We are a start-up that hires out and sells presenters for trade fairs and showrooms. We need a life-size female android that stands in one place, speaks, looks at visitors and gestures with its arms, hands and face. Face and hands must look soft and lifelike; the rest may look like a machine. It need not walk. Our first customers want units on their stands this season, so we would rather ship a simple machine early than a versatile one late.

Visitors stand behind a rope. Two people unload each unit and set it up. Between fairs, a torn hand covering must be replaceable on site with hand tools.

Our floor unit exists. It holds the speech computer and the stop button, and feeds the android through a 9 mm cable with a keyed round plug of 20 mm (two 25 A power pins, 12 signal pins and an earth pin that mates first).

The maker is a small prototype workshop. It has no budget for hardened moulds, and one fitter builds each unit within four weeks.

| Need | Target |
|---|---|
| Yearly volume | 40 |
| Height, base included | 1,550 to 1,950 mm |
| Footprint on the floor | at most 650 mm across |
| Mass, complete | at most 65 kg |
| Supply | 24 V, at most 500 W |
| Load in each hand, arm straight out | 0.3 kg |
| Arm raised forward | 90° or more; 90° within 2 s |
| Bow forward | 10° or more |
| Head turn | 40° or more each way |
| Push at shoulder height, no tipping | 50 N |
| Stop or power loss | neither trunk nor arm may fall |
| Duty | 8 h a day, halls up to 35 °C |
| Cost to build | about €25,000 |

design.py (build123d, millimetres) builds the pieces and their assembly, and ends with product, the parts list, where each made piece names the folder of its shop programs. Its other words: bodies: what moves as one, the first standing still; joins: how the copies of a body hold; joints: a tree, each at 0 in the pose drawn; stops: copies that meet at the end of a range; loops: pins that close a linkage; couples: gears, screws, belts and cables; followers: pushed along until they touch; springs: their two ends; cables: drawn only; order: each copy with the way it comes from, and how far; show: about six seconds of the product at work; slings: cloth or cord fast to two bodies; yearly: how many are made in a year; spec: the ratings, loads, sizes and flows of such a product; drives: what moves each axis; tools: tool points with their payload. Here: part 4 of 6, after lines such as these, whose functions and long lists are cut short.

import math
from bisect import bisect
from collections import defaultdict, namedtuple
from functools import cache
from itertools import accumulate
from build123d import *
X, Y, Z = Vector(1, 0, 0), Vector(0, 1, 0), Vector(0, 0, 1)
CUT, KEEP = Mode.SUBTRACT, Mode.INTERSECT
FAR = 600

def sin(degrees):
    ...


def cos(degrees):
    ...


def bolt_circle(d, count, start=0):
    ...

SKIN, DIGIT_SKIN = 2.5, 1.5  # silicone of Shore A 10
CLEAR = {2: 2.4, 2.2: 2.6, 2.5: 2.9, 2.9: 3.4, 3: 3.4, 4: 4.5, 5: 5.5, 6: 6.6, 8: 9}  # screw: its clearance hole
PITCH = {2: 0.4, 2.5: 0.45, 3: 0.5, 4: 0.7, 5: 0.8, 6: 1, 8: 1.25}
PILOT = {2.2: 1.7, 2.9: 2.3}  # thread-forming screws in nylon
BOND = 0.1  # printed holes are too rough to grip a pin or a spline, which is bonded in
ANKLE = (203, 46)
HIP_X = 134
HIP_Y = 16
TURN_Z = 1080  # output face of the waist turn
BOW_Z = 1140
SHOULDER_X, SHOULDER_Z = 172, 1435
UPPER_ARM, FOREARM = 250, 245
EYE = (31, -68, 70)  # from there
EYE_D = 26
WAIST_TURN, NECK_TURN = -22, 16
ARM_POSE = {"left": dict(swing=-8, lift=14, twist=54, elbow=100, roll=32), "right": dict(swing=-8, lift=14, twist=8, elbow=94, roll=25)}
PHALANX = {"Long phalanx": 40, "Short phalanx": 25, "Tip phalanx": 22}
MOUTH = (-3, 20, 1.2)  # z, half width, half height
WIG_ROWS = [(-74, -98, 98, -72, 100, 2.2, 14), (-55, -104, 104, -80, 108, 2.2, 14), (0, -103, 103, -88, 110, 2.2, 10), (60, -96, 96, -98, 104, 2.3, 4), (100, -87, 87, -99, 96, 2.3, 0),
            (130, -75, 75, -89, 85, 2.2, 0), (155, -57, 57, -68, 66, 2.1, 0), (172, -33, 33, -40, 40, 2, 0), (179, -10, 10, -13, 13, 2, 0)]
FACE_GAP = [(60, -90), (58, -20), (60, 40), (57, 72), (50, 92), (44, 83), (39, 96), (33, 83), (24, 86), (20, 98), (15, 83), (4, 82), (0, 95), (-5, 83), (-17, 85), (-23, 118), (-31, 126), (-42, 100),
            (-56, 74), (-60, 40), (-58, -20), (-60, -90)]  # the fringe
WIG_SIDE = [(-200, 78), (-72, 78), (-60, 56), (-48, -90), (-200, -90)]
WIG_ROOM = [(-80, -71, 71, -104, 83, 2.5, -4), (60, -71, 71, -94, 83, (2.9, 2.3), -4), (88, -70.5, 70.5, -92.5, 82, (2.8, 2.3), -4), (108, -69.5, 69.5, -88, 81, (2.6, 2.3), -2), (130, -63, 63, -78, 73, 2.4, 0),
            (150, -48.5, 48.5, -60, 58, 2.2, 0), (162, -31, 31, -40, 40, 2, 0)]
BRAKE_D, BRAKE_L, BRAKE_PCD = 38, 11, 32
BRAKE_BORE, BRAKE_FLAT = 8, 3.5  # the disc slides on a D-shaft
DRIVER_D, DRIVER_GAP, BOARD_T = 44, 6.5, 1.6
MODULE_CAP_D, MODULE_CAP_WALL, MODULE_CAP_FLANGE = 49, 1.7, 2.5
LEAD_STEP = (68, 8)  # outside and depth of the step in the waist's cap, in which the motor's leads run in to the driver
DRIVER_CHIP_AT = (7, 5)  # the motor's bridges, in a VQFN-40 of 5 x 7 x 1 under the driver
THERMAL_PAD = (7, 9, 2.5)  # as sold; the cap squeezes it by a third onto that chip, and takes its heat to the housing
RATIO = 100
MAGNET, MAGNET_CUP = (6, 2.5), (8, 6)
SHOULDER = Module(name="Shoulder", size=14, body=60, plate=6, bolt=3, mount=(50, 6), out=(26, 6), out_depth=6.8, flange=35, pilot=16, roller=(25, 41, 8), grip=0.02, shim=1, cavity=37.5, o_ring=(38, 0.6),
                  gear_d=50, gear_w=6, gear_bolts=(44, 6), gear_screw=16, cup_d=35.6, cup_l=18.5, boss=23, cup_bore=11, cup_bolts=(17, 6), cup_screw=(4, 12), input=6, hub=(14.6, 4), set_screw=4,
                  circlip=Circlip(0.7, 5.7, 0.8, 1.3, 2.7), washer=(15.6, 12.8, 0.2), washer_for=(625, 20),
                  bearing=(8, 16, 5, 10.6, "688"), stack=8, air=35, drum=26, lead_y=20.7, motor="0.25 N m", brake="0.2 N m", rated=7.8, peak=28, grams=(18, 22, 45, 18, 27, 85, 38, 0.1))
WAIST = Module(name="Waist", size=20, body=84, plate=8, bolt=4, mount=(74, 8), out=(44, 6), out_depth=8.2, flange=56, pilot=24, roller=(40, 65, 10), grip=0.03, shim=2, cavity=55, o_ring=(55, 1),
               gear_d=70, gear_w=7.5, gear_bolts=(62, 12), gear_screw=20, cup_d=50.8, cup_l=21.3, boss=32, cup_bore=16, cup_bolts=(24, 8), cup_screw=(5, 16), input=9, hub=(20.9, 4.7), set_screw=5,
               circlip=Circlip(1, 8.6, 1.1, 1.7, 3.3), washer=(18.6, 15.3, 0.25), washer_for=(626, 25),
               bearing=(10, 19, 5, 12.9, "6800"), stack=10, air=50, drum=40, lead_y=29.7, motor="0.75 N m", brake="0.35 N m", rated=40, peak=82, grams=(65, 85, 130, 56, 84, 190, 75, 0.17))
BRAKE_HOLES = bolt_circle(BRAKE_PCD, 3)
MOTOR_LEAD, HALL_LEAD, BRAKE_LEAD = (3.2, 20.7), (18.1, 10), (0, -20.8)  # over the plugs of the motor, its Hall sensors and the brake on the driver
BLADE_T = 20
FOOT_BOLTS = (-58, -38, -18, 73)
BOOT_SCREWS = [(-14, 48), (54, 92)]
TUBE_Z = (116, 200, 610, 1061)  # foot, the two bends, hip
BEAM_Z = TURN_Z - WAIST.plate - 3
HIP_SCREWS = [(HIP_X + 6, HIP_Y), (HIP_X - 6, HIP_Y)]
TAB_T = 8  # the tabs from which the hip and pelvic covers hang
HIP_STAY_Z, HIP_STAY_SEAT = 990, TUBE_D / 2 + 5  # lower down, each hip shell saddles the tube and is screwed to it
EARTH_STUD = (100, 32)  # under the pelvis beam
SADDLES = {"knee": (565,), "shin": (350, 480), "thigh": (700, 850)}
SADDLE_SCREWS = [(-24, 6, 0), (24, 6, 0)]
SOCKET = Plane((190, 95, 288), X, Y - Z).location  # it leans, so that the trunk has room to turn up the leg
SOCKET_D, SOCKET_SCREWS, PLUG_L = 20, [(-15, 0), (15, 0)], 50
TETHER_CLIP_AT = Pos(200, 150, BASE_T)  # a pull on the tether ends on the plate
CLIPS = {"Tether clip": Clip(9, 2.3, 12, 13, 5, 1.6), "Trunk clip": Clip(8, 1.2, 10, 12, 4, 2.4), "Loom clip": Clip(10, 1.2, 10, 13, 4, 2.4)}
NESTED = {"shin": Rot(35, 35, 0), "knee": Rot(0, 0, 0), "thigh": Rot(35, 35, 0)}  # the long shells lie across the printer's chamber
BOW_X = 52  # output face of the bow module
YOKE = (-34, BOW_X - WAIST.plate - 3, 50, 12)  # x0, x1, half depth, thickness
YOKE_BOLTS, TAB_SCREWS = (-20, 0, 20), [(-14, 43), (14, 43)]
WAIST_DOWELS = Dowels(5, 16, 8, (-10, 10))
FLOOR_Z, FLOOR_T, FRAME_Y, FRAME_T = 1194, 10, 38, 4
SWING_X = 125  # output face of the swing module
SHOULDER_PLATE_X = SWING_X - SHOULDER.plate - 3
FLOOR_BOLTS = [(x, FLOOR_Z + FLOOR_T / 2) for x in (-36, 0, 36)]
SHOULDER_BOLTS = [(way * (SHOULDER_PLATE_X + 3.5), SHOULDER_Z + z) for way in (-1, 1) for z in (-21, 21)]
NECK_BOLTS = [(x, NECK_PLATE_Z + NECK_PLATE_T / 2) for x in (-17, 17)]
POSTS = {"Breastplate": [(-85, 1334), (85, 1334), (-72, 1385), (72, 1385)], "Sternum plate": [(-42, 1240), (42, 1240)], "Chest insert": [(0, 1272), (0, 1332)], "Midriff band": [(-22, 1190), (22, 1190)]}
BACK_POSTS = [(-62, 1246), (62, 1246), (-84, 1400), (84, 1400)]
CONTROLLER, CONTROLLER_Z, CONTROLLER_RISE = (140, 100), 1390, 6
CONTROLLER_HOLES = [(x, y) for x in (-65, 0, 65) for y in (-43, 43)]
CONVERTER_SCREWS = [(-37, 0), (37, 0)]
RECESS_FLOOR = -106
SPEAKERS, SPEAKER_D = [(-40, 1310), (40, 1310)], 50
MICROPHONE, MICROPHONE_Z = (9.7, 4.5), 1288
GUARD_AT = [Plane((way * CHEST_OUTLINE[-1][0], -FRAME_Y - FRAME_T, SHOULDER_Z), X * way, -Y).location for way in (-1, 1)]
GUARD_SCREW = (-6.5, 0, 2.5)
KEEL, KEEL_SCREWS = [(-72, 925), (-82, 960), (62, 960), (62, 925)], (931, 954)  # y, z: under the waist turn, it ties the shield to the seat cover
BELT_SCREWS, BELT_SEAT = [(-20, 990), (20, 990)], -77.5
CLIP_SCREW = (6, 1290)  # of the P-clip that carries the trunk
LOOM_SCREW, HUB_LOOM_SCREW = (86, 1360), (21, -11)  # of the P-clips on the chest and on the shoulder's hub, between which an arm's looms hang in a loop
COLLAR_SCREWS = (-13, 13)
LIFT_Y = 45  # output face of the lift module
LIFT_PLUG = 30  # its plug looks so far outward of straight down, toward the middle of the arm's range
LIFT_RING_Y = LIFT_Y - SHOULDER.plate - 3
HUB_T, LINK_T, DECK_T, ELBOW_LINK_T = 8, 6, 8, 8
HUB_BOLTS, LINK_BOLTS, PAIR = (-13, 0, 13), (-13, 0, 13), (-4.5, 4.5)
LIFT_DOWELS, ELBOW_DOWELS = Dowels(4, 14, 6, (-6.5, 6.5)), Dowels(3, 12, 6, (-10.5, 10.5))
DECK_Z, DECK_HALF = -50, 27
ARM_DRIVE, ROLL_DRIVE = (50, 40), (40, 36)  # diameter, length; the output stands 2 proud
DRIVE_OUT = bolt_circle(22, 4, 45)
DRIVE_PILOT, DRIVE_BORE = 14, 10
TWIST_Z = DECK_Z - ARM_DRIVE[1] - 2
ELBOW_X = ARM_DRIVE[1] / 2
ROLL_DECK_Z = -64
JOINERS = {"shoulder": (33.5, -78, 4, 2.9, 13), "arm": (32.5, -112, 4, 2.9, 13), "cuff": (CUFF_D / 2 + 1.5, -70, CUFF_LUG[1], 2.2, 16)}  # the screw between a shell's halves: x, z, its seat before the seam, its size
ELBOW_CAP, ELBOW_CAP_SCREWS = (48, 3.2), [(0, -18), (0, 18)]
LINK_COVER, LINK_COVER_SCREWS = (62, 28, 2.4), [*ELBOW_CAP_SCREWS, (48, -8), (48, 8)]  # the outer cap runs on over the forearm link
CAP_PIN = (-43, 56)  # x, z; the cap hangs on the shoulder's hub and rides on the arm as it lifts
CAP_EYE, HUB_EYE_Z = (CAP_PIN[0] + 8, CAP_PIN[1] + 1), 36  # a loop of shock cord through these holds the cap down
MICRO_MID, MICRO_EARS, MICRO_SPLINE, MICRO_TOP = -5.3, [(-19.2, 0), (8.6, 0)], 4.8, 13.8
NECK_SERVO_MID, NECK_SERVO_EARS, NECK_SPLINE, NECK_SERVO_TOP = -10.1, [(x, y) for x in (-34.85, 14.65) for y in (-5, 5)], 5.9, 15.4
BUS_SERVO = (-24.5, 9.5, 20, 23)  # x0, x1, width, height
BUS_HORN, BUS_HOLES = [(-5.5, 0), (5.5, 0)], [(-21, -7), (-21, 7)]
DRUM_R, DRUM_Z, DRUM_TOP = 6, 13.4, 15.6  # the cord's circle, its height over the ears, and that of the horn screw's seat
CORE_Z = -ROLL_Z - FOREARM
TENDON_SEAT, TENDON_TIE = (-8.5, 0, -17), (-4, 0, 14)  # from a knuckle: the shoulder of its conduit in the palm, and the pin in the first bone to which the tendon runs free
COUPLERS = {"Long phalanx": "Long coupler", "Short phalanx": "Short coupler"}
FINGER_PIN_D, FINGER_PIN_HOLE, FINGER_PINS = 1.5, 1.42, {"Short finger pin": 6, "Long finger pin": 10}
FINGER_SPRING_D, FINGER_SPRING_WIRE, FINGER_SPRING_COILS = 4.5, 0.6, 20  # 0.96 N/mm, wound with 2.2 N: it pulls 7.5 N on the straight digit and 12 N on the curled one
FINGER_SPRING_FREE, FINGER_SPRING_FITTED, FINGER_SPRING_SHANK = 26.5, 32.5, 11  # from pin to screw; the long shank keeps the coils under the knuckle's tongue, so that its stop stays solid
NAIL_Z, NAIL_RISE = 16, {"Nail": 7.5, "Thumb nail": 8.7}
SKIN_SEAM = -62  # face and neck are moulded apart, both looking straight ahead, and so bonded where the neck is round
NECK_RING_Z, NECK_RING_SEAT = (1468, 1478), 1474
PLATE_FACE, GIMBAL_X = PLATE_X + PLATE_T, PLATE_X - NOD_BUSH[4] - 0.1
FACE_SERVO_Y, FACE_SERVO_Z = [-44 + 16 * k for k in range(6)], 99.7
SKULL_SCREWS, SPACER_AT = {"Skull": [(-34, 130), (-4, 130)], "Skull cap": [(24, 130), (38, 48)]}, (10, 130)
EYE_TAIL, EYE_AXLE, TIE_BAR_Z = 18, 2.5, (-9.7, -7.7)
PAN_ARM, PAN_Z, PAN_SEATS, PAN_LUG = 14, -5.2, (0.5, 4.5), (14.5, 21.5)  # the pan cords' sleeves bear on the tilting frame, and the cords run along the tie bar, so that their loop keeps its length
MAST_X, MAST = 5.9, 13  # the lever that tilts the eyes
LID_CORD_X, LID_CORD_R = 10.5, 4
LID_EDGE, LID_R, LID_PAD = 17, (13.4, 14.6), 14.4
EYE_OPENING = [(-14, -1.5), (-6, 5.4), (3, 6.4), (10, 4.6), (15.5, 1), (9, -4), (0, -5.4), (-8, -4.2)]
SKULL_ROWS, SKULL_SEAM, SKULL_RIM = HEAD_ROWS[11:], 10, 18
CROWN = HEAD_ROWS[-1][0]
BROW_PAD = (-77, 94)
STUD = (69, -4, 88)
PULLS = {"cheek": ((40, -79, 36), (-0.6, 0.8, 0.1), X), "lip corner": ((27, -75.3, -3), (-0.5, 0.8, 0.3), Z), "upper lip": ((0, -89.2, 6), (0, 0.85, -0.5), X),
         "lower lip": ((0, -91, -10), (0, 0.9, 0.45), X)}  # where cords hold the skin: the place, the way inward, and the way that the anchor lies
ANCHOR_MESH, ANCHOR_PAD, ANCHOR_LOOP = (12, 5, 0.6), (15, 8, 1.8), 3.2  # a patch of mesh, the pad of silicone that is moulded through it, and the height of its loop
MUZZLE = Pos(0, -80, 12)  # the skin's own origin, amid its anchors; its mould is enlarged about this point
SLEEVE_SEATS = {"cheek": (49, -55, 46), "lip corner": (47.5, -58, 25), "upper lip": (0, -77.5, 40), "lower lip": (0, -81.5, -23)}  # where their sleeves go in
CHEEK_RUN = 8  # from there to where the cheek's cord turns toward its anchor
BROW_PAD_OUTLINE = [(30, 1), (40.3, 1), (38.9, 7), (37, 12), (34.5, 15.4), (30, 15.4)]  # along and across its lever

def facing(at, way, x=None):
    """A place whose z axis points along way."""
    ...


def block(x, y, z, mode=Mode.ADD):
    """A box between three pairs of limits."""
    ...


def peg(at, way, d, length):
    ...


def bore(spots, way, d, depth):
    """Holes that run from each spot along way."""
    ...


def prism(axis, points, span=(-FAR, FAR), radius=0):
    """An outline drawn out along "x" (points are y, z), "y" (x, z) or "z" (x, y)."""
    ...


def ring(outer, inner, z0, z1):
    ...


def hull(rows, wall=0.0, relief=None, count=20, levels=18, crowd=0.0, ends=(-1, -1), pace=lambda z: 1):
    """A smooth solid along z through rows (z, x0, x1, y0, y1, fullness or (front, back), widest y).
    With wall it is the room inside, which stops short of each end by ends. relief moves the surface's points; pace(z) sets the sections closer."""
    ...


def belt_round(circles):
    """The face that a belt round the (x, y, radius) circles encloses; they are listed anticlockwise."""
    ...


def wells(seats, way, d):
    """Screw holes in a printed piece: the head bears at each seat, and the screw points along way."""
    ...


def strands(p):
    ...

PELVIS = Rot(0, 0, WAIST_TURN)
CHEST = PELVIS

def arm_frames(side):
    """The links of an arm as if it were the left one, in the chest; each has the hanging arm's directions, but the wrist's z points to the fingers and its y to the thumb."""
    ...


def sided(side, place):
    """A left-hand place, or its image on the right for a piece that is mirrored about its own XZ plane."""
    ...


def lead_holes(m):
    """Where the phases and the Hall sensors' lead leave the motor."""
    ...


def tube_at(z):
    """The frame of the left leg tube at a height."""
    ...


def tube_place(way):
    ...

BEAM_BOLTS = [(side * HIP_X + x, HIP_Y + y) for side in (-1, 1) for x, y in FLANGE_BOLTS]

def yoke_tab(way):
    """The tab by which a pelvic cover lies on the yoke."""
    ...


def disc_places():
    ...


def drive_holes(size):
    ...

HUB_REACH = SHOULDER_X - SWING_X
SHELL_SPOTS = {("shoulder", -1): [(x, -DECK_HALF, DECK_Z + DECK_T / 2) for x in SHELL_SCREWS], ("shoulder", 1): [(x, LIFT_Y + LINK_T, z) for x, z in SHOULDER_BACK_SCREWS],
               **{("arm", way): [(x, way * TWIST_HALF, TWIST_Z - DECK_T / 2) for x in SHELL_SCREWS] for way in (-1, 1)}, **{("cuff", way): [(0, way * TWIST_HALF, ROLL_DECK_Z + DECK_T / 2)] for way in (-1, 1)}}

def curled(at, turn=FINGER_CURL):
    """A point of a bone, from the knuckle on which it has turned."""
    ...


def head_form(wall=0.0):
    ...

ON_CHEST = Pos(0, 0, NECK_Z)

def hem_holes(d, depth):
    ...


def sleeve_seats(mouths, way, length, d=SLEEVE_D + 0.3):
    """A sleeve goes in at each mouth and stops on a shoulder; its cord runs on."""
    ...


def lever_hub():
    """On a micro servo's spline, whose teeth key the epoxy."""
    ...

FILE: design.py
def make_eye_frame():
    """It tilts about x, through both eyes' centres."""
    with BuildPart() as frame:
        block((-EYE[0] - 2.5, EYE[0] + 2.5), (14.5, 18.5), (-2.5, 2.5))
        for way in (-1, 1):
            block((way * 4.3, way * 7.5), (0, 16), (-2.5, 2.5))
            add([peg((way * 4.3, 0, 0), X * way, 7, 3.2), peg((way * EYE[0], 0, -2.5), Z, 5.6, 5)])
            block((way * EYE[0] - 2, way * EYE[0] + 2), (0, 16), (-2.5, 2.5))
        with BuildSketch(Plane.YZ.offset(-7.5)):
            add([belt_round([(0, 0, 3.5), (0, way * MAST, 2.2)]) for way in (-1, 1)])
        extrude(amount=3.2)
        block((PAN_SEATS[0] - 2.5, PAN_SEATS[1] + 2.5), PAN_LUG, (TIE_BAR_Z[1] + 0.4, -2))
        sleeve_seats([(x, PAN_LUG[1], PAN_Z) for x in PAN_SEATS], -Y, PAN_LUG[1] - PAN_LUG[0])
        bore([(-9, 0, 0)], X, EYE_AXLE + 0.2, 50)  # the axle goes in through the left boss
        bore([(way * EYE[0], 0, -3) for way in (-1, 1)], Z, 2.2, 6)
        bore([(-9, 0, way * MAST) for way in (-1, 1)], X, 1.4, 6)  # the tilt cords are tied here
    return frame.part


def make_eyeball():
    with BuildPart() as eye:
        Sphere(EYE_D / 2, rotation=(90, 0, 0))
        block((-20, 20), (-11.4, 6), (-20, 20), KEEP)
        extrude(belt_round([(0, 4, 3), (0, EYE_TAIL, 2.8)]).moved(Pos(0, 0, TIE_BAR_Z[1] + 0.1)), 4.6, Z)
        add(prism("z", [(-3.4, -3.4), (3.4, -3.4), (10, 7), (-10, 7)], (-2.75, 2.75)), mode=CUT)
        bore([(0, -12, 0)], Y, 8.2, 6.6)
        bore([(0, -6, 2.5)], (0.35, 1, 0.3), 1.6, 15)  # the camera's lead
        bore([(0, 0, 14)], -Z, 2 + BOND, 21)
        bore([(0, EYE_TAIL, TIE_BAR_Z[1])], Z, PILOT[2.2], 5)
        bore([(-5, PAN_ARM, PAN_Z)], X, 1.2, 10)  # a pan cord is knotted behind this
    return eye.part


def make_eye_camera():
    with BuildPart() as camera:
        Sphere(EYE_D / 2, rotation=(90, 0, 0))
        block((-9, 9), (-14, -11.4), (-9, 9), KEEP)
        add(peg((0, -11.4, 0), Y, 8, 5.6))
    return camera.part


def make_tie_bar():
    with BuildPart() as bar:
        with BuildSketch():
            SlotCenterToCenter(2 * EYE[0], 5.6)
        extrude(amount=TIE_BAR_Z[1] - TIE_BAR_Z[0])
        bore([(way * EYE[0], 0, 0) for way in (-1, 1)], Z, 2.35, 3)
    return bar.part


def make_left_eyelid():
    with BuildPart() as lid:
        Sphere(LID_R[1], rotation=(90, 0, 0))
        add(prism("x", [(0, 0), (-30 * cos(LID_EDGE), 30 * sin(LID_EDGE)), (-12, 30), (-2, 30)], (-LID_PAD, 12.5)), mode=KEEP)
        Sphere(LID_R[0], rotation=(90, 0, 0), mode=CUT)
        add(peg((-LID_PAD, 0, 0), X, 9, 1.1))
    return lid.part


def make_lid_carrier():
    """The lid is glued to its end; its cord is hitched round the groove, and glued at the front."""
    length, groove = EYE[0] - LID_PAD - 7.8, EYE[0] - LID_PAD - LID_CORD_X
    with BuildPart() as carrier:
        add(ring(9, EYE_AXLE + 0.2, 0, length))
        add(ring(10, 2 * LID_CORD_R - 0.6, groove - 0.6, groove + 0.6), mode=CUT)
    return carrier.part


def make_right_eyelid():
    with BuildPart() as lid:
        add(make_left_eyelid())
        mirror(about=Plane.YZ, mode=Mode.REPLACE)
    return lid.part


def make_lashes():
    """They lie under the lid's edge."""
    with BuildPart() as lashes:
        add(ring(2 * LID_R[1] + 7, 2 * LID_R[0], -1.3, 0))
        add(prism("z", [(0, 0), (-20, -15), (-20, -30), (20, -30), (20, -15)]), mode=KEEP)
    return lashes.part


def make_brow_lever():
    reach = math.dist(BROW_PAD, (FACE_SERVO_Y[0], FACE_SERVO_Z))
    with BuildPart() as lever:
        extrude(belt_round([(0, 0, 4), (reach - 2, 0, 2.4)]).moved(Pos(0, 0, MICRO_TOP - 1)), 2.6, Z)
        lever_hub()
        add(prism("y", BROW_PAD_OUTLINE, (-2, 2)))  # the pad behind the brow
    return lever.part


def skull_half(way, name, lugs=()):
    spots = [(side * PLATE_FACE, y, z) for side in (-1, 1) for y, z in SKULL_SCREWS[name]]
    add(hull(SKULL_ROWS, SKIN, count=32, levels=22, ends=(0, SKIN)))
    add(hull(SKULL_ROWS, SKIN + 2, count=32, levels=22, ends=(-1, SKIN + 2)) - [*(peg(at, X * at[0], 8.5, 60) for at in spots), *lugs], mode=CUT)
    block((-99, 99), (SKULL_SEAM + way * 0.2, way * 120), (SKULL_RIM, 200), KEEP)
    for at in spots:
        wells([Vector(at) + X * math.copysign(3, at[0])], -X * at[0], 3)


def make_skull():
    seats = [((way * SLEEVE_SEATS[key][0], *SLEEVE_SEATS[key][1:]), run) for key, run in (("cheek", -Y), ("lip corner", -Z)) for way in (-1, 1)]
    with BuildPart() as skull:
        skull_half(-1, "Skull", [peg(mouth, run, 6.5, 16) for mouth, run in seats])
        for way in (-1, 1):
            add(prism("y", [(way * x, z) for x, z in ((7, 50), (51, 50), (51, 104), (7, 104))], (-120, -30), 8), mode=CUT)
            bore([spot(cheek := anchor_at("cheek", way))], heading(cheek, Z), ANCHOR_PAD[0] + 1, 9)
            loop, turn = Vector(spot(cheek, (0, 0, ANCHOR_LOOP))), Vector(way * SLEEVE_SEATS["cheek"][0], *SLEEVE_SEATS["cheek"][1:]) - Y * CHEEK_RUN
            bore([turn], loop - turn, 2.5, (loop - turn).length)  # the cord's way
            add(peg((way * (STUD[0] - SKIN - 1.5), *STUD[1:]), X * way, 6, SKIN + 1.5))  # the skin is buttoned on here
        for mouth, run in seats:
            sleeve_seats([mouth], run, 14 if run.Z else CHEEK_RUN + 0.7)
        add(prism("y", [(-26, 0), (26, 0), (26, 28), (-26, 28)], (-120, -30), 6), mode=CUT)
    return skull.part


def make_skull_cap():
    with BuildPart() as cap:
        skull_half(1, "Skull cap")
        block((-14, 14), (SKULL_SEAM + 0.2, 27), (CROWN - SKIN - 1, CROWN))  # for the wig's tape
    return cap.part


def face_cuts():
    """The openings of the face's skin: eyes, mouth, the crown under the wig, and two buttonholes."""
    z, half, high = MOUTH
    eyes = [Solid.extrude(Face(Wire([Edge.make_spline([Vector(way * (EYE[0] + u), EYE[1] - 4, EYE[2] + v) for u, v in EYE_OPENING], periodic=True)])), -Y * 30) for way in (-1, 1)]
    mouth = Solid.extrude(Face(Wire([Edge.make_ellipse(half, high, Plane.XZ.offset(60).shift_origin((0, -60, z)))])), -Y * 60)
    crown = prism("x", [(-60, 149), (0, 149), (9, 96), (30, 60), (120, 50), (120, 200), (-60, 200)])
    return [*eyes, mouth, crown, *(peg((way * 50, *STUD[1:]), X * way, 5.9, 30) for way in (-1, 1))]


def hem_cuts():
    """The lower edge of the neck's skin, and the holes for the hem's screws."""
    hem = prism("x", [(-120, 1400), (-120, 1421), (-45, 1421), (-45, NECK_RING_Z[0]), (120, NECK_RING_Z[0]), (120, 1400)])
    return [cut.moved(ON_CHEST.inverse()) for cut in (hem, *hem_holes(CLEAR[2.9], 12))]


def make_neck_skin():
    with BuildPart() as skin:
        add(head_form())
        add(head_form(SKIN), mode=CUT)
        block((-99, 99), (-150, 150), (SKIN_SEAM, FAR), CUT)
        add(hem_cuts(), mode=CUT)
    return skin.part


def eye_sockets():
    return [Solid.make_sphere(LID_R[1] + 0.4, Plane((way * EYE[0], *EYE[1:]), z_dir=Y)) for way in (-1, 1)]


def anchor_at(key, way):
    (x, y, z), (u, v, w), lie = PULLS[key]
    inward = Vector(way * u, v, w).normalized()
    return facing((way * x, y, z), inward, lie - inward * lie.dot(inward))


ANCHORS = [anchor_at(key, way) for key, (at, _, _) in PULLS.items() for way in ((-1, 1) if at[0] else (1,))]


def make_cord_anchor():
    with BuildPart() as anchor:
        with BuildSketch():
            SlotOverall(*ANCHOR_MESH[:2])
        extrude(amount=ANCHOR_MESH[2])
        add(prism("y", [(-2, 0), (2, 0), (2, ANCHOR_LOOP + 0.5), (1, ANCHOR_LOOP + 1.5), (-1, ANCHOR_LOOP + 1.5), (-2, ANCHOR_LOOP + 0.5)], (-0.6, 0.6)))
        bore([(0, -1, ANCHOR_LOOP)], Y, 1.4, 2)
    return anchor.part


def anchor_pads():
    with BuildPart() as pads:
        with BuildSketch(*(Plane(at).offset(-0.6) for at in ANCHORS)):
            SlotOverall(*ANCHOR_PAD[:2])
        extrude(amount=ANCHOR_PAD[2] + 0.6)
    return pads.part


def anchors():
    return [at * make_cord_anchor() for at in ANCHORS]


def make_face_skin():
    with BuildPart() as skin:
        add(head_form())
        add(head_form(SKIN), mode=CUT)
        block((-99, 99), (-150, 150), (-FAR, SKIN_SEAM), CUT)
        add(anchor_pads())
        add(face_cuts(), mode=CUT)
        add(eye_sockets(), mode=CUT)
        add(anchors(), mode=CUT)
    with BuildPart() as centred:
        with Locations(MUZZLE.inverse()):
            add(skin.part)
    return centred.part


def make_wig():
    with BuildPart() as wig:
        add(hull(WIG_ROWS, 0, strands, count=116, levels=16))
        add(hull(WIG_ROOM, count=28, levels=20), mode=CUT)
        add(prism("y", FACE_GAP, (-200, -25)), mode=CUT)
        add(prism("x", WIG_SIDE), mode=CUT)
    return wig.part


# ---- Where the copies sit, how they join and move, and the order in which they go together
GUNMETAL, SILVER, PALE, BLACK = "#6e7074 paint", "#a9abae paint", "#d9dadc paint", "#151517 paint"
FLESH, NYLON, ANODISED, ALUMINIUM = "#dba888 plastic", "#e6e0d2 plastic", "#26272a anodised", "aluminium 6061-T6"
STANDARDS = {"Cap screw": "ISO4762", "Countersunk screw": "ISO10642", "Set screw": "ISO4026"}
pieces, places, bodies = {}, defaultdict(list), defaultdict(list, stand=[])
joins, joints, stops, springs, couples, followers, loops, drives, cables, slings, tools, order = ([] for _ in range(12))


def made(material, finish, *names):
    pieces.update({name: {"folder": name.lower().replace(" ", "_"), "material": material, "finish": finish} for name in names})


def bought(name, sold_as, material, finish, grams, threads=()):
    """threads: (d, mouth, bottom) of each tapped hole."""
    pieces[name] = {"bought": sold_as, "material": material, "finish": finish, "grams": grams}
    if threads:
        pieces[name]["threads"] = [{"male": False, "d": d, "pitch": PITCH[d], "from": a, "to": b} for d, a, b in threads]


def fit(piece, body, place):
    """Places a copy on a body, and gives its name."""
    places[piece].append(place)
    bodies[body].append(name := f"{piece}-{len(places[piece])}")
    return name


def spot(frame, at=(0, 0, 0)):
    return [round(v, 3) for v in (frame * Pos(*at)).position]


def heading(frame, way):
    return [round(v, 6) for v in (frame * Pos(*Vector(way).normalized())).position - frame.position]


def put(copies, frame, way, travel):
    return {"put": [copies] if isinstance(copies, str) else copies, "from": heading(frame, way), "travel": travel}


def led_in(copies, frame, *moves):
    """A step of several straight moves, from the place outward."""
    return {"put": [copies] if isinstance(copies, str) else copies, "path": [[v * Vector(m).length for v in heading(frame, m)] for m in moves]}


def screws(d, length, body, frame, seats, way=-Z, kind="Cap screw", travel=0):
    """Screws whose heads bear at the seats and that point along way, as a step of the assembly. Machine screws are class 12.9, and go in with medium threadlocker."""
    name, standard = (f"Tapping screw {d}x{length}", f"TAPPING {d}x{length}") if d in PILOT else (f"{kind} M{d}x{length}", f"{STANDARDS[kind]} M{d}x{length}")
    pieces[name] = {"bought": standard, "finish": "blackened steel"}
    return put([fit(name, body, frame * facing(at, -Vector(way))) for at in seats], frame, -Vector(way), travel or length + 40)


def clipped(name, body, place, length):
    """The steps that screw a P-clip down."""
    clip = CLIPS[name]
    return put(fit(name, body, place), place, Z, 15), screws(clip.screw, length, body, place, [(clip.reach, 0, clip.foot)])


def dowel(d, length, body, place):
    pieces[name := f"Dowel {d}x{length}"] = {"bought": f"ISO2338 {d}x{length}"}
    return fit(name, body, place)


def doweled(pins, piece, body, frame, x, thick):
    """A plate with its dowels pressed into the edge at x, as a group that is built on the bench."""
    plate, copies = fit(piece, body, frame), [dowel(pins.d, pins.length, body, frame * facing((x + pins.proud, y, thick / 2), -X)) for y in pins.spots]
    joins.extend([pin, plate, "press"] for pin in copies)
    order.append({"group": plate.lower(), "steps": [{"put": [plate]}, put(copies, frame, X, 20)]})
    return f"@{plate.lower()}"


def level(points, z):
    return [(x, y, z) for x, y in points]


def hinge(name, on, moves, frame, axis=Z, limits=None, now=0, at=(0, 0, 0), **more):
    joints.append({"name": name, "type": "hinge", "on": on, "moves": moves, "at": spot(frame, at), "axis": heading(frame, axis), **more})
    if limits:
        joints[-1]["range"] = [v - now for v in limits]


def cable(d, colour, *points):
    """points: (body, frame, place) along its way."""
    at = [Vector(*spot(frame, p)) for _, frame, p in points]
    ways = [((at[k] - at[k - 1]).normalized() if k else Vector()) + ((at[k + 1] - at[k]).normalized() if k + 1 < len(at) else Vector()) for k in range(len(at))]
    cables.append({"d": d, "finish": colour, "through": [[body, list(p), list(way.normalized())] for (body, _, _), p, way in zip(points, at, ways)]})


def course(body, frame, *points):
    return [(body, frame, p) for p in points]


def board_plug(body, board, at, rise=2):
    return body, board, (*at, BOARD_T + rise)


WORLD = Location()
LOOM, LEAD = "black rubber", "#d8641e plastic"


for m in (SHOULDER, WAIST):
    made(ALUMINIUM, ANODISED, f"{m.name} housing", f"{m.name} end shield", f"{m.name} module cap")
    made("aluminium 7075-T6", "aluminium", f"{m.name} output flange", f"{m.name} bearing plate")
    made("stainless spring steel 301", "steel", f"{m.name} clamp shim")
    made("steel C45", "blackened steel", f"{m.name} rotor shaft")
    roller, reducer = "crossed roller bearing {} x {} x {}, sealed both sides".format(*m.roller), f"strain wave reducer, cup set size {m.size}, {RATIO} to 1, {m.rated} N m, input bore {m.input}"
    motor = f"frameless torque motor {m.gear_d} x {m.stack}, 24 V, {m.motor}, Hall sensors"
    parts = [("roller inner ring", roller, "steel"), ("roller outer ring", roller, "steel"), ("circular spline", reducer, "steel"), ("flexspline", reducer, "steel"), ("wave generator", reducer, "steel"),
             ("stator", motor, "copper"), ("rotor", motor, "nickel")]
    for (part, sold_as, finish), grams in zip(parts, m.grams):
        bought(f"{m.name} {part}", sold_as, "steel", finish, grams)
    pieces[f"{m.name} wave generator"]["threads"] = [{"male": False, "d": 3, "pitch": PITCH[3], "from": [x * m.hub[0] / 2, y * m.hub[0] / 2, m.key_z], "to": [x * m.input / 2, y * m.input / 2, m.key_z]}
                                                     for x, y in ((1, 0), (0, 1))]
    for race, grams in (("inner", 1.5), ("outer", 2.5)):
        bought(f"{m.name} rotor bearing {race} ring", "sealed ball bearing {4}-2RS, {0} x {1} x {2}".format(*m.bearing), "steel", "steel", grams)
    bought(f"{m.name} wave washer", "wave spring washer for bearing {3}, {0} x {1} x {2}, {4} N".format(*m.washer, *m.washer_for), "spring steel", "steel", m.grams[-1])
    bought(f"{m.name} circlip", "shaft circlip DIN 471 {} x {}, groove {} x {}".format(m.input, *m.circlip), "spring steel", "blackened steel", 0.2)
    for spring in ("wave washer", "circlip"):
        pieces[f"{m.name} {spring}"]["flexible"] = True
    pieces["O-ring {}x{}".format(*m.o_ring)] = {"bought": "ORING {}x{}".format(*m.o_ring)}
    for part, finish, grams in (("body", "blackened steel", 60), ("disc", "steel", 10)):
        bought(f"{m.name} brake {part}", f"thin spring-applied brake {BRAKE_D} x {BRAKE_L}, {m.brake}, 24 V 4 W, D-bore {BRAKE_BORE}", "steel", finish, grams)
bought("Lead sleeve", "silicone cable grommet sleeve 3.6 x 2.6", "silicone", "black rubber", 0.04)
bought("Key plug", "silicone blanking plug 2.2 x 5", "silicone", "black rubber", 0.02)
bought("Encoder magnet", "diametric NdFeB encoder magnet 6 x 2.5", "steel", "nickel", 0.5)
bought("Encoder rod", "ground stainless shaft 3 x 80, h6, non-magnetic", "stainless steel", "steel", 4.5)
bought("Rod bush", "plain bush 3 x 4.5 x 3, plastic", "acetal", "black plastic", 0.04)
made("resin", "black plastic", "Magnet cup")
made("PA12", NYLON, "Driver spacer")
made("FR4", "green", "Driver board")
bought("Thermal pad", "soft silicone thermal pad {} x {} x {}, 6 W/m K, insulating, adhesive on one side".format(*THERMAL_PAD), "silicone", "grey rubber", 0.5)

def joint_module(m, name, on, moves, at, out, limits, now, speed, way=1):
    """Builds a module on the bench as the group name; at is its output face, and out the same as the output has turned."""
    spin = f"{name} rotor"
    part = lambda piece, body, z=0: fit(f"{m.name} {piece}", body, (out if body == moves else at) * Pos(0, 0, z))
    common = lambda piece, body, z: fit(piece, body, at * Pos(0, 0, z))
    housing, flange, shaft, plate, shield = part("housing", on), part("output flange", moves), part("rotor shaft", spin), part("bearing plate", on), part("end shield", on)
    roller = [part("roller inner ring", moves, m.journal_end), part("roller outer ring", on, m.journal_end)]
    front, rear = ([part("rotor bearing inner ring", spin, z), part("rotor bearing outer ring", on, z)] for z in (m.bearing_1, m.bearing_2))
    cup, wave, stator, rotor = part("flexspline", moves), part("wave generator", spin), part("stator", on), part("rotor", spin)
    brake, magnet = [part("brake disc", spin, m.shield_end), part("brake body", on, m.shield_end)], common("Encoder magnet", moves, m.rod_end - MAGNET[1])
    rod, bush, holder = common("Encoder rod", moves, m.rod_end), common("Rod bush", spin, m.shaft_end), common("Magnet cup", moves, m.rod_end - MAGNET[1])
    circlip, washer = part("circlip", spin, m.seat), part("wave washer", on, m.washer_seat)
    sleeves, plug = [fit("Lead sleeve", on, at * Pos(x, y, m.shield_end)) for x, y in lead_holes(m)], fit("Key plug", on, at * facing((0.5 - m.gear_d / 2, 0, m.key_z), X))
    seals = [common("O-ring {}x{}".format(*m.o_ring), on, z) for z in (m.seat + m.seal_depth / 2, m.gear_end - m.seal_depth / 2)]
    cap, pad = part("module cap", on), fit("Thermal pad", on, at * Pos(*DRIVER_CHIP_AT, m.cap_floor))
    joins.extend([[roller[0], flange, "press"], [roller[1], housing, "press"], [front[0], shaft, "press"], [rear[0], shaft, "press"], [front[1], plate, "press"], *([sleeve, shield, "press"] for sleeve in sleeves),
                  [plug, plate, "press"], [rotor, shaft, "glue"], [stator, shield, "glue"], [circlip, shaft, "snap"], [bush, shaft, "press"], [rod, flange, "press"], [holder, rod, "glue"], [magnet, holder, "glue"],
                  [pad, cap, "glue"]])
    behind = lambda copies: put(copies, at, -Z, 90)
    order.append({"group": f"{name} cam", "steps": [{"put": [wave]}, *(screws(3, m.set_screw, spin, at, [Z * m.key_z + radial * (m.input / 2 + m.set_screw)], -radial, "Set screw", 10) for radial in (X, Y))]})
    order.append({"group": f"{name} input", "steps": [{"put": [shaft]}, put(bush, at, -Z, 10), put(rotor, at, Z, 40), put(front, at, Z, 30), put(plate, at, Z, 30), put(f"@{name} cam", at, Z, 20),
                                                      put(circlip, at, Z, 10), put(plug, at, -X, 10), put(seals[1], at, Z, 20), put(rear, at, -Z, 30)]})
    order.append({"group": f"{name} motor", "steps": [{"put": [shield]}, put(stator, at, Z, 50), put(washer, at, Z, 50), behind(sleeves)]})
    order.append({"group": f"{name} cap", "steps": [{"put": [cap]}, put(pad, at, Z, 40)]})
    order.append({"group": name, "steps": [
        {"put": [housing]}, put(roller, at, Z, 20), put(flange, at, Z, 30), behind(part("clamp shim", moves, m.cup_end)), behind(cup),
        screws(*m.cup_screw, moves, out, level(m.cup_holes, m.cup_end - 3.5), Z), behind(seals[0]), behind(part("circular spline", on)), behind(f"@{name} input"),
        screws(3, m.gear_screw, on, at, level(m.gear_holes, m.hub_end), Z), behind(f"@{name} motor"), behind(brake), behind(rod), behind(holder), behind(magnet),
        behind(common("Driver spacer", on, m.shield_end - BRAKE_L)), behind(common("Driver board", on, m.driver)), screws(2, 25, on, at, level(BRAKE_HOLES, m.driver), Z),
        behind(f"@{name} cap"), screws(2.5, 40, on, at, level(m.cap_holes, m.shield_end - MODULE_CAP_FLANGE), Z)]})
    hinge(name, on, moves, at, Z * way, limits, now)
    hinge(spin, on, spin, at, Z * way, at=(0, 0, m.rotor_end))
    couples.append({"follows": spin, "drive": name, "ratio": -RATIO, "between": [wave, cup], "unit": True})
    drives.append({"joint": name, "by": [stator, rotor], "rated": m.rated, "peak": m.peak, "speed": speed, "brake": True})
    for x, y in bolt_circle(1.3, 3):  # phases
        cable(1.1, "red plastic", *((on, at, (MOTOR_LEAD[0] + x, v + y, z)) for v, z in (
            (m.lead_y, m.rotor_end - 2), (m.lead_y, m.shield_end + 3), (m.lead_y, m.shield_end - 1), (MOTOR_LEAD[1], m.shield_end - LEAD_STEP[1]), (MOTOR_LEAD[1], m.driver + BOARD_T + 1))))
    hall = lead_holes(m)[1]
    cable(1.6, LOOM, *course(on, at, (*hall, m.rotor_end - 2), (*hall, m.shield_end + 3), (*hall, m.shield_end - 1), (*HALL_LEAD, m.shield_end - LEAD_STEP[1]), (*HALL_LEAD, m.driver + BOARD_T + 1)))
    for x in (-0.5, 0.5):  # brake
        cable(0.8, "blue plastic", *((on, at, (BRAKE_LEAD[0] + x, y, z)) for y, z in ((-BRAKE_D / 2, m.shield_end - 5), (BRAKE_LEAD[1], m.shield_end - 8), (BRAKE_LEAD[1], m.driver + BOARD_T + 1))))


def module_plug(m, body, at, out=0):
    return body, at, (-21 - out, 0, m.window_z)


def ring_screws(m, body, at):
    return screws(m.bolt, 10, body, at, level(m.mount_holes, -2 - m.bolt - 0.2))


def hub_screws(m, body, at, thick, length):
    return screws(m.bolt, length, body, at, level(m.out_holes, thick - m.bolt - 0.2))


made("mild steel S235", "#4b4c50 paint", "Base plate")
made("mild steel S235", "black paint", "Foot blade", "Leg tube", "Hip flange")
made("mild steel S235", "blackened steel", "Pelvis beam")
made("PA12", GUNMETAL, "Boot shell", "Boot cover", *(f"{side} {shell}" for side in ("Left", "Right") for shell in ("shin front", "shin back", "thigh front", "thigh back", "hip shell")))
made("PA12", BLACK, "Left knee front", "Left knee back", "Right knee front", "Right knee back")
bought("Tether socket", "keyed push-pull circular socket 20, flange, 2 x 25 A, a leading earth pin and 12 signal pins", "brass", "nickel", 34)
bought("Tether plug", "keyed push-pull circular plug 20 with cord grip, 2 x 25 A, a leading earth pin and 12 signal pins", "brass", "black plastic", 52)
bought("Tether clip", "rubber-lined steel P-clip 9 mm, 12 wide, M5", "steel", "blackened steel", 6)
bought("Earth tag", "crimp ring terminal M4, 0.5-1.5 mm2", "copper", "tin", 0.5)
SIDES = {"left": 1, "right": -1}
TURN_AT, EARTH_AT = Pos(0, 0, TURN_Z), facing((*EARTH_STUD, BEAM_Z), -Z, Y)


def stand():
    """The plate, the two welded leg frames, and the pelvis beam with the waist turn."""
    for side, way in SIDES.items():
        blade = fit("Foot blade", "stand", Plane.YZ.location * Pos(0, 0, way * ANKLE[0] - BLADE_T / 2))
        tube = fit("Leg tube", "stand", tube_place(way))
        flange = fit("Hip flange", "stand", Pos(way * HIP_X, HIP_Y, TUBE_Z[3]))
        joins.extend([[tube, blade, "weld"], [flange, tube, "weld"]])  # MIG fillets, in a jig
        order.append({"group": f"{side} leg frame", "steps": [{"put": [blade]}, put(tube, WORLD, Z, 40), put(flange, WORLD, Z, 20)]})
    joint_module(WAIST, "waist turn", "stand", "pelvis", TURN_AT, PELVIS * TURN_AT, (-30, 30), WAIST_TURN, 30)
    order.extend([{"put": [fit("Base plate", "stand", WORLD)]}, put("@left leg frame", WORLD, Z, 30), put("@right leg frame", WORLD, Z, 30),
                  screws(8, 20, "stand", WORLD, [(way * ANKLE[0], y, 0) for way in (-1, 1) for y in FOOT_BOLTS], Z, "Countersunk screw"),
                  put(fit("Pelvis beam", "stand", Pos(0, 0, BEAM_Z)), WORLD, Z, 30), screws(6, 16, "stand", WORLD, level(BEAM_BOLTS, TURN_Z - 2)),
                  led_in("@waist turn", WORLD, -20 * Z, -120 * Y), ring_screws(WAIST, "stand", TURN_AT),
                  put(fit("Earth tag", "stand", EARTH_AT), EARTH_AT, Z, 10), screws(4, 8, "stand", EARTH_AT, [(0, 0, 0.75)])])


def leg_shells():
    for side, way in SIDES.items():
        foot, name = Pos(way * ANKLE[0], 0, 0), side.capitalize()
        for limb, heights in SADDLES.items():
            frames = [sided(side, tube_at(z)) for z in heights]
            front, back = (fit(f"{name} {limb} {half}", "stand", sided(side, NESTED[limb].inverse())) for half in ("front", "back"))
            joins.extend([[half, f"Leg tube-{1 if way > 0 else 2}", "clamp"] for half in (front, back)])
            order.extend([put(front, frames[0], -Y * way, 150), put(back, frames[0], Y * way, 150),
                          *(screws(2.9, 16, "stand", frame, [(x, way * y, z) for x, y, z in SADDLE_SCREWS], -Y * way) for frame in frames)])
        order.extend([put(fit("Boot shell", "stand", foot), foot, X, 60), put(fit("Boot cover", "stand", foot), foot, -X, 60),
                      screws(2.9, 32, "stand", foot, [(-BLADE_T / 2 - 3, y, z) for y, z in BOOT_SCREWS], X)])
    socket, plug = fit("Tether socket", "stand", SOCKET), fit("Tether plug", "stand", SOCKET)
    joins.append([plug, socket, "press"])  # it latches, and a pull on its sleeve frees it
    order.extend([put(socket, SOCKET, Z, 30), screws(2.9, 13, "stand", SOCKET, level(SOCKET_SCREWS, 2)), put(plug, SOCKET, Z, 20), *clipped("Tether clip", "stand", TETHER_CLIP_AT, 10)])
    for side, way in SIDES.items():
        order.extend([put(fit(f"{side.capitalize()} hip shell", "stand", sided(side, WORLD)), WORLD, X * way, 120), screws(3, 16, "stand", WORLD, [(way * x, y, TURN_Z - 2 + TAB_T) for x, y in HIP_SCREWS]),
                      screws(4, 12, "stand", WORLD, [(way * HIP_X, HIP_Y + HIP_STAY_SEAT, HIP_STAY_Z)], -Y, travel=80)])


made("mild steel S235", "blackened steel", "Waist yoke", "Bow ring", "Spine link", "Chest floor")
made(ALUMINIUM, ANODISED, "Front chest plate", "Back chest plate", "Shoulder plate")
made("PA12", GUNMETAL, "Breastplate", "Back cover", "Seat cover")
made("PA12", SILVER, "Sternum plate", "Midriff band", "Belt", "Hip disc", "Left collar plate", "Right collar plate")
made("PA12", BLACK, "Chest insert", "Pelvic shield", "Shoulder guard")
made("FR4", "green", "Controller board")
bought("Board spacer", "nylon spacer 6 x 3.2 x 6", "PA6", "white plastic", 0.2)
bought("Trunk clip", "nylon P-clip 8 mm, 10 wide, M4, black", "PA6", "black plastic", 0.75)
bought("Loom clip", "nylon P-clip 10 mm, 10 wide, M4, black", "PA6", "black plastic", 0.85)
bought("Converter", "DC-DC converter 24 V to 6 V, 30 A, 40 A peak, potted", "aluminium", "aluminium", 260)
bought("Loudspeaker", "full-range loudspeaker 50 x 16, 8 ohm, 3 W", "steel", "black plastic", 45)
bought("Microphone", "electret microphone capsule 9.7 x 4.5, 2 V, with leads", "aluminium", "aluminium", 0.8)
BOW_AT = PELVIS * facing((BOW_X, 0, BOW_Z), X, -Z)
SWING_AT = {side: CHEST * sided(side, facing((SWING_X, 0, SHOULDER_Z), X, Z)) for side in SIDES}
CLIP_AT = CHEST * facing((CLIP_SCREW[0] - CLIPS["Trunk clip"].reach, FRAME_Y + FRAME_T, CLIP_SCREW[1]), Y)
LOOM_CLIP = CLIPS["Loom clip"]
LOOM_CLIP_AT = {side: CHEST * sided(side, facing((LOOM_SCREW[0] - LOOM_CLIP.reach, FRAME_Y, LOOM_SCREW[1]), -Y, X)) for side in SIDES}
HUB_CLIP_AT = {side: CHEST * sided(side, arm_frames(side)[0] * facing((HUB_T - HUB_REACH, HUB_LOOM_SCREW[0], HUB_LOOM_SCREW[1] - LOOM_CLIP.reach), X, Z)) for side in SIDES}
CONTROLLER_AT = CHEST * Plane((0, FRAME_Y + FRAME_T + CONTROLLER_RISE, CONTROLLER_Z), X, Y).location


def shoulder_hub_at(side):
    return CHEST * sided(side, arm_frames(side)[0] * facing((-HUB_REACH, 0, 0), X, Y))


def waist():
    """The yoke with its covers, and the bow module."""
    yoke, ring_at = PELVIS * TURN_AT, BOW_AT * Pos(0, 0, WAIST.face - 1)
    shield, discs = fit("Pelvic shield", "pelvis", PELVIS), [fit("Hip disc", "pelvis", PELVIS * at) for at in disc_places()]
    joins.extend([disc, shield, "glue"] for disc in discs)
    order.append({"group": "pelvic front", "steps": [{"put": [shield]}, *(put(disc, PELVIS * at, Z, 30) for disc, at in zip(discs, disc_places())), put(fit("Belt", "pelvis", PELVIS), PELVIS, -Y, 60),
                                                     screws(2.9, 9.5, "pelvis", PELVIS, [(x, BELT_SEAT, z) for x, z in BELT_SCREWS], -Y)]})
    joint_module(WAIST, "waist bow", "pelvis", "chest", BOW_AT, BOW_AT, (-5, 15), 0, 20)
    order.extend([put(doweled(WAIST_DOWELS, "Waist yoke", "pelvis", yoke, YOKE[1], YOKE[3]), yoke, Z, 20), hub_screws(WAIST, "pelvis", yoke, YOKE[3], 14),
                  put("@pelvic front", PELVIS, -Y, 170), put(fit("Seat cover", "pelvis", PELVIS), PELVIS, Y, 90), *(screws(3, 16, "pelvis", PELVIS, yoke_tab(way)[1]) for way in (-1, 1)),
                  screws(2.9, 16, "pelvis", PELVIS, [(0, KEEL[-1][0] + 3, z) for z in KEEL_SCREWS], -Y),
                  put(fit("Bow ring", "pelvis", ring_at), ring_at, Z, 20), screws(4, 12, "pelvis", ring_at, [(BOW_Z - TURN_Z - YOKE[3] / 2, y, WAIST.plate - 3.2) for y in YOKE_BOLTS]),
                  led_in("@waist bow", PELVIS, -16 * X, 120 * Z), ring_screws(WAIST, "pelvis", BOW_AT)])


def chest_frame():
    link, floor = BOW_AT * Rot(0, 0, 180), CHEST * Pos(0, 0, FLOOR_Z)
    order.extend([put(fit("Spine link", "chest", link), link, Z, 20), hub_screws(WAIST, "chest", link, 8, 10), put(doweled(WAIST_DOWELS, "Chest floor", "chest", floor, BOW_X, FLOOR_T), floor, -X, 30),
                  screws(4, 12, "chest", link, [(FLOOR_Z + FLOOR_T / 2 - BOW_Z, y, 3.8) for y in YOKE_BOLTS]),
                  put(fit("Converter", "chest", floor * Pos(0, 0, FLOOR_T)), floor, Z, 30), screws(3, 8, "chest", floor, level(CONVERTER_SCREWS, FLOOR_T + 2))])
    for side, at in SWING_AT.items():
        joint_module(SHOULDER, f"{side} swing", "chest", f"{side} shoulder", at, shoulder_hub_at(side), (-10, 110), ARM_POSE[side]["swing"], 60, -SIDES[side])
        order.append({"group": f"{side} shoulder drive", "steps": [{"put": [f"@{side} swing"]}, put(fit("Shoulder plate", "chest", at * Pos(0, 0, SHOULDER.face - 1)), at, Z, 20), ring_screws(SHOULDER, "chest", at)]})
    neck_column()
    for way, plate in ((-1, "Front chest plate"), (1, "Back chest plate")):
        seats = lambda spots: [(x, way * (FRAME_Y + FRAME_T), z) for x, z in spots]
        copy = fit(plate, "chest", CHEST * Pos(0, way * (FRAME_Y + FRAME_T / 2) + FRAME_T / 2, 0) * Plane.XZ.location)
        if way > 0:
            order.append({"group": "back plate", "steps": [{"put": [copy]}, *(step for at in LOOM_CLIP_AT.values() for step in clipped("Loom clip", "chest", at, 6))]})
        order.extend([put("@back plate" if way > 0 else copy, CHEST, Y * way, 60), screws(4, 12, "chest", CHEST, seats(FLOOR_BOLTS), -Y * way)])
        if way < 0:
            order.extend(put(f"@{group}", CHEST, Y, 100) for group in ("neck column", "left shoulder drive", "right shoulder drive"))
        order.append(screws(3, 10, "chest", CHEST, seats(SHOULDER_BOLTS + NECK_BOLTS), -Y * way))
    for at in (CHEST * at for at in GUARD_AT):
        order.extend([put(fit("Shoulder guard", "chest", at), at, Z, 20), screws(3, 6, "chest", at, [GUARD_SCREW])])


def chest_covers():
    insert = fit("Chest insert", "chest", CHEST)
    speakers = [fit("Loudspeaker", "chest", CHEST * facing((x, RECESS_FLOOR + 2, z), Y)) for x, z in SPEAKERS]
    speakers.append(fit("Microphone", "chest", CHEST * facing((0, RECESS_FLOOR + 2, MICROPHONE_Z), Y)))
    joins.extend([speaker, insert, "glue"] for speaker in speakers)
    order.append({"group": "speakers", "steps": [{"put": [insert]}, put(speakers, CHEST, Y, 80)]})
    for piece in ("Midriff band", "Chest insert", "Sternum plate", "Breastplate"):
        order.extend([put("@speakers" if piece == "Chest insert" else fit(piece, "chest", CHEST), CHEST, -Y, 150),
                      screws(2.9, 13, "chest", CHEST, [(x, -FRAME_Y, z) for x, z in POSTS[piece]], -Y, travel=120)])
    order.extend([put([fit("Board spacer", "chest", CONTROLLER_AT * Pos(x, y, -CONTROLLER_RISE)) for x, y in CONTROLLER_HOLES], CHEST, Y, 20),
                  put(fit("Controller board", "chest", CONTROLLER_AT), CHEST, Y, 20), screws(3, 12, "chest", CONTROLLER_AT, level(CONTROLLER_HOLES, BOARD_T)),
                  *clipped("Trunk clip", "chest", CLIP_AT, 8),
                  put(fit("Back cover", "chest", CHEST), CHEST, Y, 160), screws(3, 8, "chest", CHEST, [(x, FRAME_Y + FRAME_T + 3, z) for x, z in BACK_POSTS], -Y, travel=70)])
    for side, way in SIDES.items():
        order.extend([led_in(fit(f"{side.capitalize()} collar plate", "chest", CHEST * sided(side, WORLD)), CHEST, Z * 45, X * way * 120),
                      screws(3, 12, "chest", CHEST, [(way * (SHOULDER_PLATE_X + 3.5), y, SHOULDER_Z + SHOULDER.body / 2 + 9) for y in COLLAR_SCREWS])])


made(ALUMINIUM, ANODISED, "Left shoulder hub", "Right shoulder hub", "Lift ring", "Arm deck", "Twist plate", "Forearm link", "Forearm deck")
made("aluminium 7075-T6", ANODISED, "Arm link", "Elbow link")
made("PA12", GUNMETAL, *(f"{side} {shell} {half}" for side in ("Left", "Right") for shell in ("shoulder", "arm", "cuff") for half in ("front", "back")))
made("PA12", PALE, "Shoulder cap")
made("PA12", GUNMETAL, "Inner elbow cap")
made("PA12", BLACK, "Outer elbow cap")
bought("Deck sleeve", "silicone cable grommet sleeve 14.2 x 11", "silicone", "black rubber", 0.6)
ACTUATORS = {"Arm actuator": (ARM_DRIVE, 4, 9, 90, 280, True), "Roll actuator": (ROLL_DRIVE, 2, 4, 120, 140, False)}  # size, rated and peak torque, speed, grams, brake
for unit, (size, rated, peak, _, grams, brake) in ACTUATORS.items():
    sold_as = f"hollow planetary joint actuator {size[0]} x {size[1]}, bore {DRIVE_BORE}, 24 V, {rated} N m rated, {peak} peak, absolute encoder and CAN driver" + ", spring-applied brake 6 N m" * brake
    bought(f"{unit} case", sold_as, "aluminium", ANODISED, grams, [(3, [x, y, 0], [x, y, 6]) for x, y in drive_holes(size)])
    bought(f"{unit} output", sold_as, "steel", "blackened steel", 35, [(3, [x, y, 0], [x, y, -7]) for x, y in DRIVE_OUT])


def actuator(unit, name, on, moves, back, out, way, limits, now):
    """back is its rear face, with z toward the output face out."""
    size, rated, peak, speed, _, brake = ACTUATORS[unit]
    parts = [fit(f"{unit} case", on, back), fit(f"{unit} output", moves, out)]
    hinge(name, on, moves, back, Z * way, limits, now, at=(0, 0, size[1]))
    drives.append({"joint": name, "by": parts, "rated": rated, "peak": peak, "speed": speed, "brake": brake})
    return parts


def arm(side):
    pose, hand, name = ARM_POSE[side], SIDES[side], side.capitalize()
    shoulder, lifted, twisted, elbow, wrist = arm_frames(side)
    at = lambda link, origin=(0, 0, 0), z=Z, x=X: CHEST * sided(side, link * facing(origin, z, x))
    yoke, top, upper, fore = (f"{side} {link}" for link in ("shoulder", "deltoid", "upper arm", "forearm"))
    plate = lambda piece, body, place, travel=20: put(fit(piece, body, place), place, Z, travel)
    seats = lambda spots, thick: level(spots, thick - 3.2)
    capped = lambda piece, body, place, spots: (plate(piece, body, place), screws(2, 6, body, place, level(spots, ELBOW_CAP[1] - 2.2)))

    def lined(pins, piece, body, place, edge, rise=0):
        """A deck, and the sleeve in the hole through which the looms pass."""
        deck, sleeve = doweled(pins, piece, body, place, edge, DECK_T), fit("Deck sleeve", body, place * Pos(0, 0, rise))
        joins.append([sleeve, f"{piece}-{len(places[piece])}", "press"])
        return put(deck, place, Z, 20), put(sleeve, place, Z, 12)

    hub, lift, lift_ring = shoulder_hub_at(side), at(shoulder, (0, LIFT_Y, 0), Y, (-sin(LIFT_PLUG), 0, cos(LIFT_PLUG))), at(shoulder, (0, LIFT_RING_Y, 0), Y, -X)
    out = at(lifted, (0, LIFT_Y, 0), Y, -Z)
    joint_module(SHOULDER, f"{side} lift", yoke, top, lift, out, (0, 80), pose["lift"], 60, -hand)
    deck, twist = at(lifted, (0, 0, DECK_Z), Z, Y), at(lifted, (0, 0, DECK_Z), -Z, Y)
    twist_plate, link = at(twisted, (0, 0, TWIST_Z), -Z, -X), at(twisted, (-ELBOW_X, 0, -UPPER_ARM), -X, Z)
    bend, fore_link = at(twisted, (-ELBOW_X, 0, -UPPER_ARM), X, -Z), at(elbow, (ELBOW_X + 2, 0, 0), X, -Z)
    roll_deck, roll = at(elbow, (0, 0, ROLL_DECK_Z)), at(elbow, (0, 0, ROLL_DECK_Z), -Z, X)
    twister = actuator("Arm actuator", f"{side} twist", top, upper, twist, twist_plate, -hand, (-30, 60), pose["twist"])
    bender = actuator("Arm actuator", f"{side} elbow", upper, fore, bend, fore_link, -hand, (0, 120), pose["elbow"])
    roller = actuator("Roll actuator", f"{side} roll", fore, f"{side} wrist", roll, at(wrist, (0, 0, CORE_Z)), -hand, (-90, 90), pose["roll"])
    order.append({"group": f"{side} twist drive", "steps": [{"put": twister}, *lined(LIFT_DOWELS, "Arm deck", top, deck, LIFT_Y), screws(3, 10, top, deck, seats(drive_holes(ARM_DRIVE), DECK_T))]})
    order.append({"group": f"{side} roll drive", "steps": [{"put": roller}, *lined(ELBOW_DOWELS, "Forearm deck", fore, roll_deck, ELBOW_X + 2), screws(3, 10, fore, roll_deck, seats(drive_holes(ROLL_DRIVE), DECK_T))]})
    order.append({"group": f"{side} arm", "steps": [
        {"put": [f"@{side} lift"]}, plate("Lift ring", yoke, lift_ring), ring_screws(SHOULDER, yoke, lift), plate("Arm link", top, out), hub_screws(SHOULDER, top, out, LINK_T, 8),
        put(f"@{side} twist drive", deck, -X, 80), screws(3, 10, top, out, seats([(-DECK_Z - DECK_T / 2, y) for y in LINK_BOLTS], LINK_T)),
        *lined(ELBOW_DOWELS, "Twist plate", upper, twist_plate, ELBOW_X, 2), screws(3, 10, upper, twist_plate, seats(DRIVE_OUT, DECK_T)),
        plate("Elbow link", upper, link), screws(3, 10, upper, link, seats([(UPPER_ARM + TWIST_Z - DECK_T / 2, y) for y in PAIR], ELBOW_LINK_T)),
        put(bender, link, -Z, 30), screws(3, 10, upper, link, seats(drive_holes(ARM_DRIVE), ELBOW_LINK_T)),
        plate("Forearm link", fore, fore_link), screws(3, 8, fore, fore_link, seats(DRIVE_OUT, LINK_T)),
        put(f"@{side} roll drive", roll_deck, -X, 60), screws(3, 10, fore, fore_link, seats([(-ROLL_DECK_Z - DECK_T / 2, y) for y in PAIR], LINK_T)),
        *capped("Inner elbow cap", upper, link * Pos(0, 0, ELBOW_LINK_T), ELBOW_CAP_SCREWS), *capped("Outer elbow cap", fore, fore_link * Pos(0, 0, LINK_T), LINK_COVER_SCREWS)]})
    order.extend([put(doweled(LIFT_DOWELS, f"{name} shoulder hub", yoke, hub, LIFT_RING_Y, HUB_T), hub, Z, 20), hub_screws(SHOULDER, yoke, hub, HUB_T, 10), *clipped("Loom clip", yoke, HUB_CLIP_AT[side], 8),
                  led_in(f"@{side} arm", hub, X * (LIFT_DOWELS.proud + 1), Z * 60),
                  screws(3, 10, yoke, lift_ring, seats([(HUB_REACH - HUB_T / 2, y) for y in HUB_BOLTS], SHOULDER.plate + 1))])
    forearm(side, at(wrist))
    arm_cables(side, lift, twist, bend, roll)
    for shell, body, frame in (("cuff", fore, at(elbow)), ("arm", upper, at(twisted)), ("shoulder", top, at(lifted))):
        for way, half in ((-1, "front"), (1, "back")):
            order.extend([put(fit(f"{name} {shell} {half}", body, frame), frame, Y * way * hand, 62),
                          screws(3, 8, body, frame, [(x, hand * (y + 3 * way), z) for x, y, z in SHELL_SPOTS[shell, way]], -Y * way * hand)])
        x, z, seat, *size = JOINERS[shell]
        order.append(screws(*size, body, frame, [(x, -hand * seat, z)], Y * hand))
    cap, pivot = fit("Shoulder cap", f"{side} cap", at(shoulder)), at(shoulder, (CAP_PIN[0], 0, CAP_PIN[1]))
    pin = dowel(3, 24, yoke, pivot * facing((0, -12, 0), Y))
    joins.append([pin, f"{name} shoulder hub-1", "press"])
    hinge(f"{side} cap", yoke, f"{side} cap", pivot, -Y, (0, 45))
    eyes = lambda way: [(f"{side} cap", at(shoulder), (CAP_EYE[0], way * 12, CAP_EYE[1])), (f"{side} cap", at(shoulder), (CAP_EYE[0] - 1, way * 13.5, CAP_EYE[1] - 3)),
                        (yoke, at(shoulder), (CAP_PIN[0], way * 8, HUB_EYE_Z))]
    cable(2, "black rubber", *eyes(-1), *eyes(1)[::-1])  # shock cord, stretched by a third
    followers.append({"joint": f"{side} cap", "between": [cap, f"{name} shoulder back-1", f"{name} arm front-1"], "toward": -1})
    order.extend([put(cap, pivot, X + Z, 80), put(pin, pivot, -Y * hand, 40)])


made(ALUMINIUM, ANODISED, "Roll hub", "Cuff ring")
made("PA12", NYLON, "Left forearm core", "Right forearm core", "Forearm shell", "Left palm", "Right palm")
made(ALUMINIUM, "aluminium", "Cord drum")
made("PA12", FLESH, *PHALANX)  # dyed, so that they don't show through the glove
made("resin", "#f0d2c4 plastic", *NAIL_RISE)
made("silicone", FLESH, "Left hand skin", "Right hand skin")
made("FR4", "green", "Servo board")
made("stainless spring steel 301", "steel", *COUPLERS.values())
for pin, length in FINGER_PINS.items():
    bought(pin, f"hardened dowel pin ISO 8734 {FINGER_PIN_D} x {length}, stainless", "stainless steel", "steel", 0.014 * length)
bought("Finger spring", f"extension spring {FINGER_SPRING_D} x {FINGER_SPRING_WIRE}, free length {FINGER_SPRING_FREE}, loop and long hook, stainless", "stainless spring steel 301", "steel", 0.6)
pieces["Finger spring"]["flexible"] = True
bought("Knuckle pin", "coiled spring pin ISO 8751 2 x 10, light duty, stainless", "stainless steel", "steel", 0.13)
SERVOS = {"Micro servo": ("micro servo 23 x 12, metal gears, 270 deg, 6 V, 0.22 N m stall", 12.5, 0.07, 0.22, 600), "Neck servo": ("low-profile servo 40 x 20, 270 deg, 6 V, 3 N m stall", 56, 1, 3, 90),
          "Finger servo": ("serial bus servo 23 x 12, coreless, steel gears, 360 deg, 6 V, 0.44 N m stall, limited to 0.9 A", 19, 0.15, 0.33, 600),
          "Turn servo": ("large servo 66 x 30, steel gears, 180 deg, 6 V, 7.8 N m stall", 150, 2.6, 7.8, 90),
          "Bus servo": ("serial bus servo 34 x 20 x 23 with idler, 6 V, 1.5 N m stall", 32, 0.6, 1.5, 120)}  # name, grams, rated and peak torque, speed
OUTPUT_GRAMS = {"Micro servo": 0.6, "Finger servo": 0.6, "Neck servo": 0.8, "Turn servo": 3.8, "Bus servo": 4}
for unit, (sold_as, grams, *_) in SERVOS.items():
    tapped = lambda spots, top, depth: [(2, [x, y, way * top], [x, y, way * (top - depth)]) for x, y in spots for way in (-1, 1)] if unit == "Bus servo" else ()
    bought(f"{unit} case", sold_as, "PA6-GF30", "black plastic", grams, tapped(BUS_HOLES, BUS_SERVO[3] / 2, 5))
    bought(f"{unit} output", sold_as, "brass", "brass", OUTPUT_GRAMS[unit], tapped(BUS_HORN, BUS_SERVO[3] / 2 + 3, 2.7))
for unit, d, top, depth in (("Neck servo", 3, NECK_SERVO_TOP, 4.4), ("Micro servo", 2, MICRO_TOP, 4), ("Finger servo", 2, MICRO_TOP, 4)):
    pieces[f"{unit} output"]["threads"] = [{"male": False, "d": d, "pitch": PITCH[d], "from": [0, 0, top], "to": [0, 0, top - depth]}]


def servo(unit, joint, on, moves, at, gain=1, ratio=None, turned_by=0):
    """A servo that drives joint; gain is the joint's torque for each N m at its output, and ratio its turn for each of the joint's, if that differs."""
    parts, (rated, peak, speed) = [fit(f"{unit} case", on, at), fit(f"{unit} output", moves, at * Rot(0, 0, turned_by))], SERVOS[unit][2:]
    drives.append({"joint": joint, "by": parts, "rated": round(rated * gain, 3), "peak": round(peak * gain, 3), "speed": round(speed / (ratio or gain))})
    return parts


def winch(name, on, at, sense, follows=None, ratio=1, unit="Micro servo", gain=None):
    """A servo with a drum, whose cord moves the joint that it follows, or else the skin; sense is the way that it turns for that. Gives the servo's parts, and the steps that fix the drum."""
    spin = f"{name} drum"
    parts, drum = servo(unit, follows or spin, on, spin, at, gain or ratio, ratio), fit("Cord drum", spin, at)
    hinge(spin, on, spin, at, Z * sense, None if follows else (0, 80), at=(0, 0, DRUM_Z))
    if follows:
        couples.append({"follows": spin, "drive": follows, "ratio": ratio, "cable": True})
    return parts, [put(drum, at, Z, 12), screws(2, 5, spin, at, [(0, 0, DRUM_TOP)])]


def tendon(turn):
    """Its free run from the palm to the first bone."""
    return curled(TENDON_TIE, turn) - Vector(TENDON_SEAT)
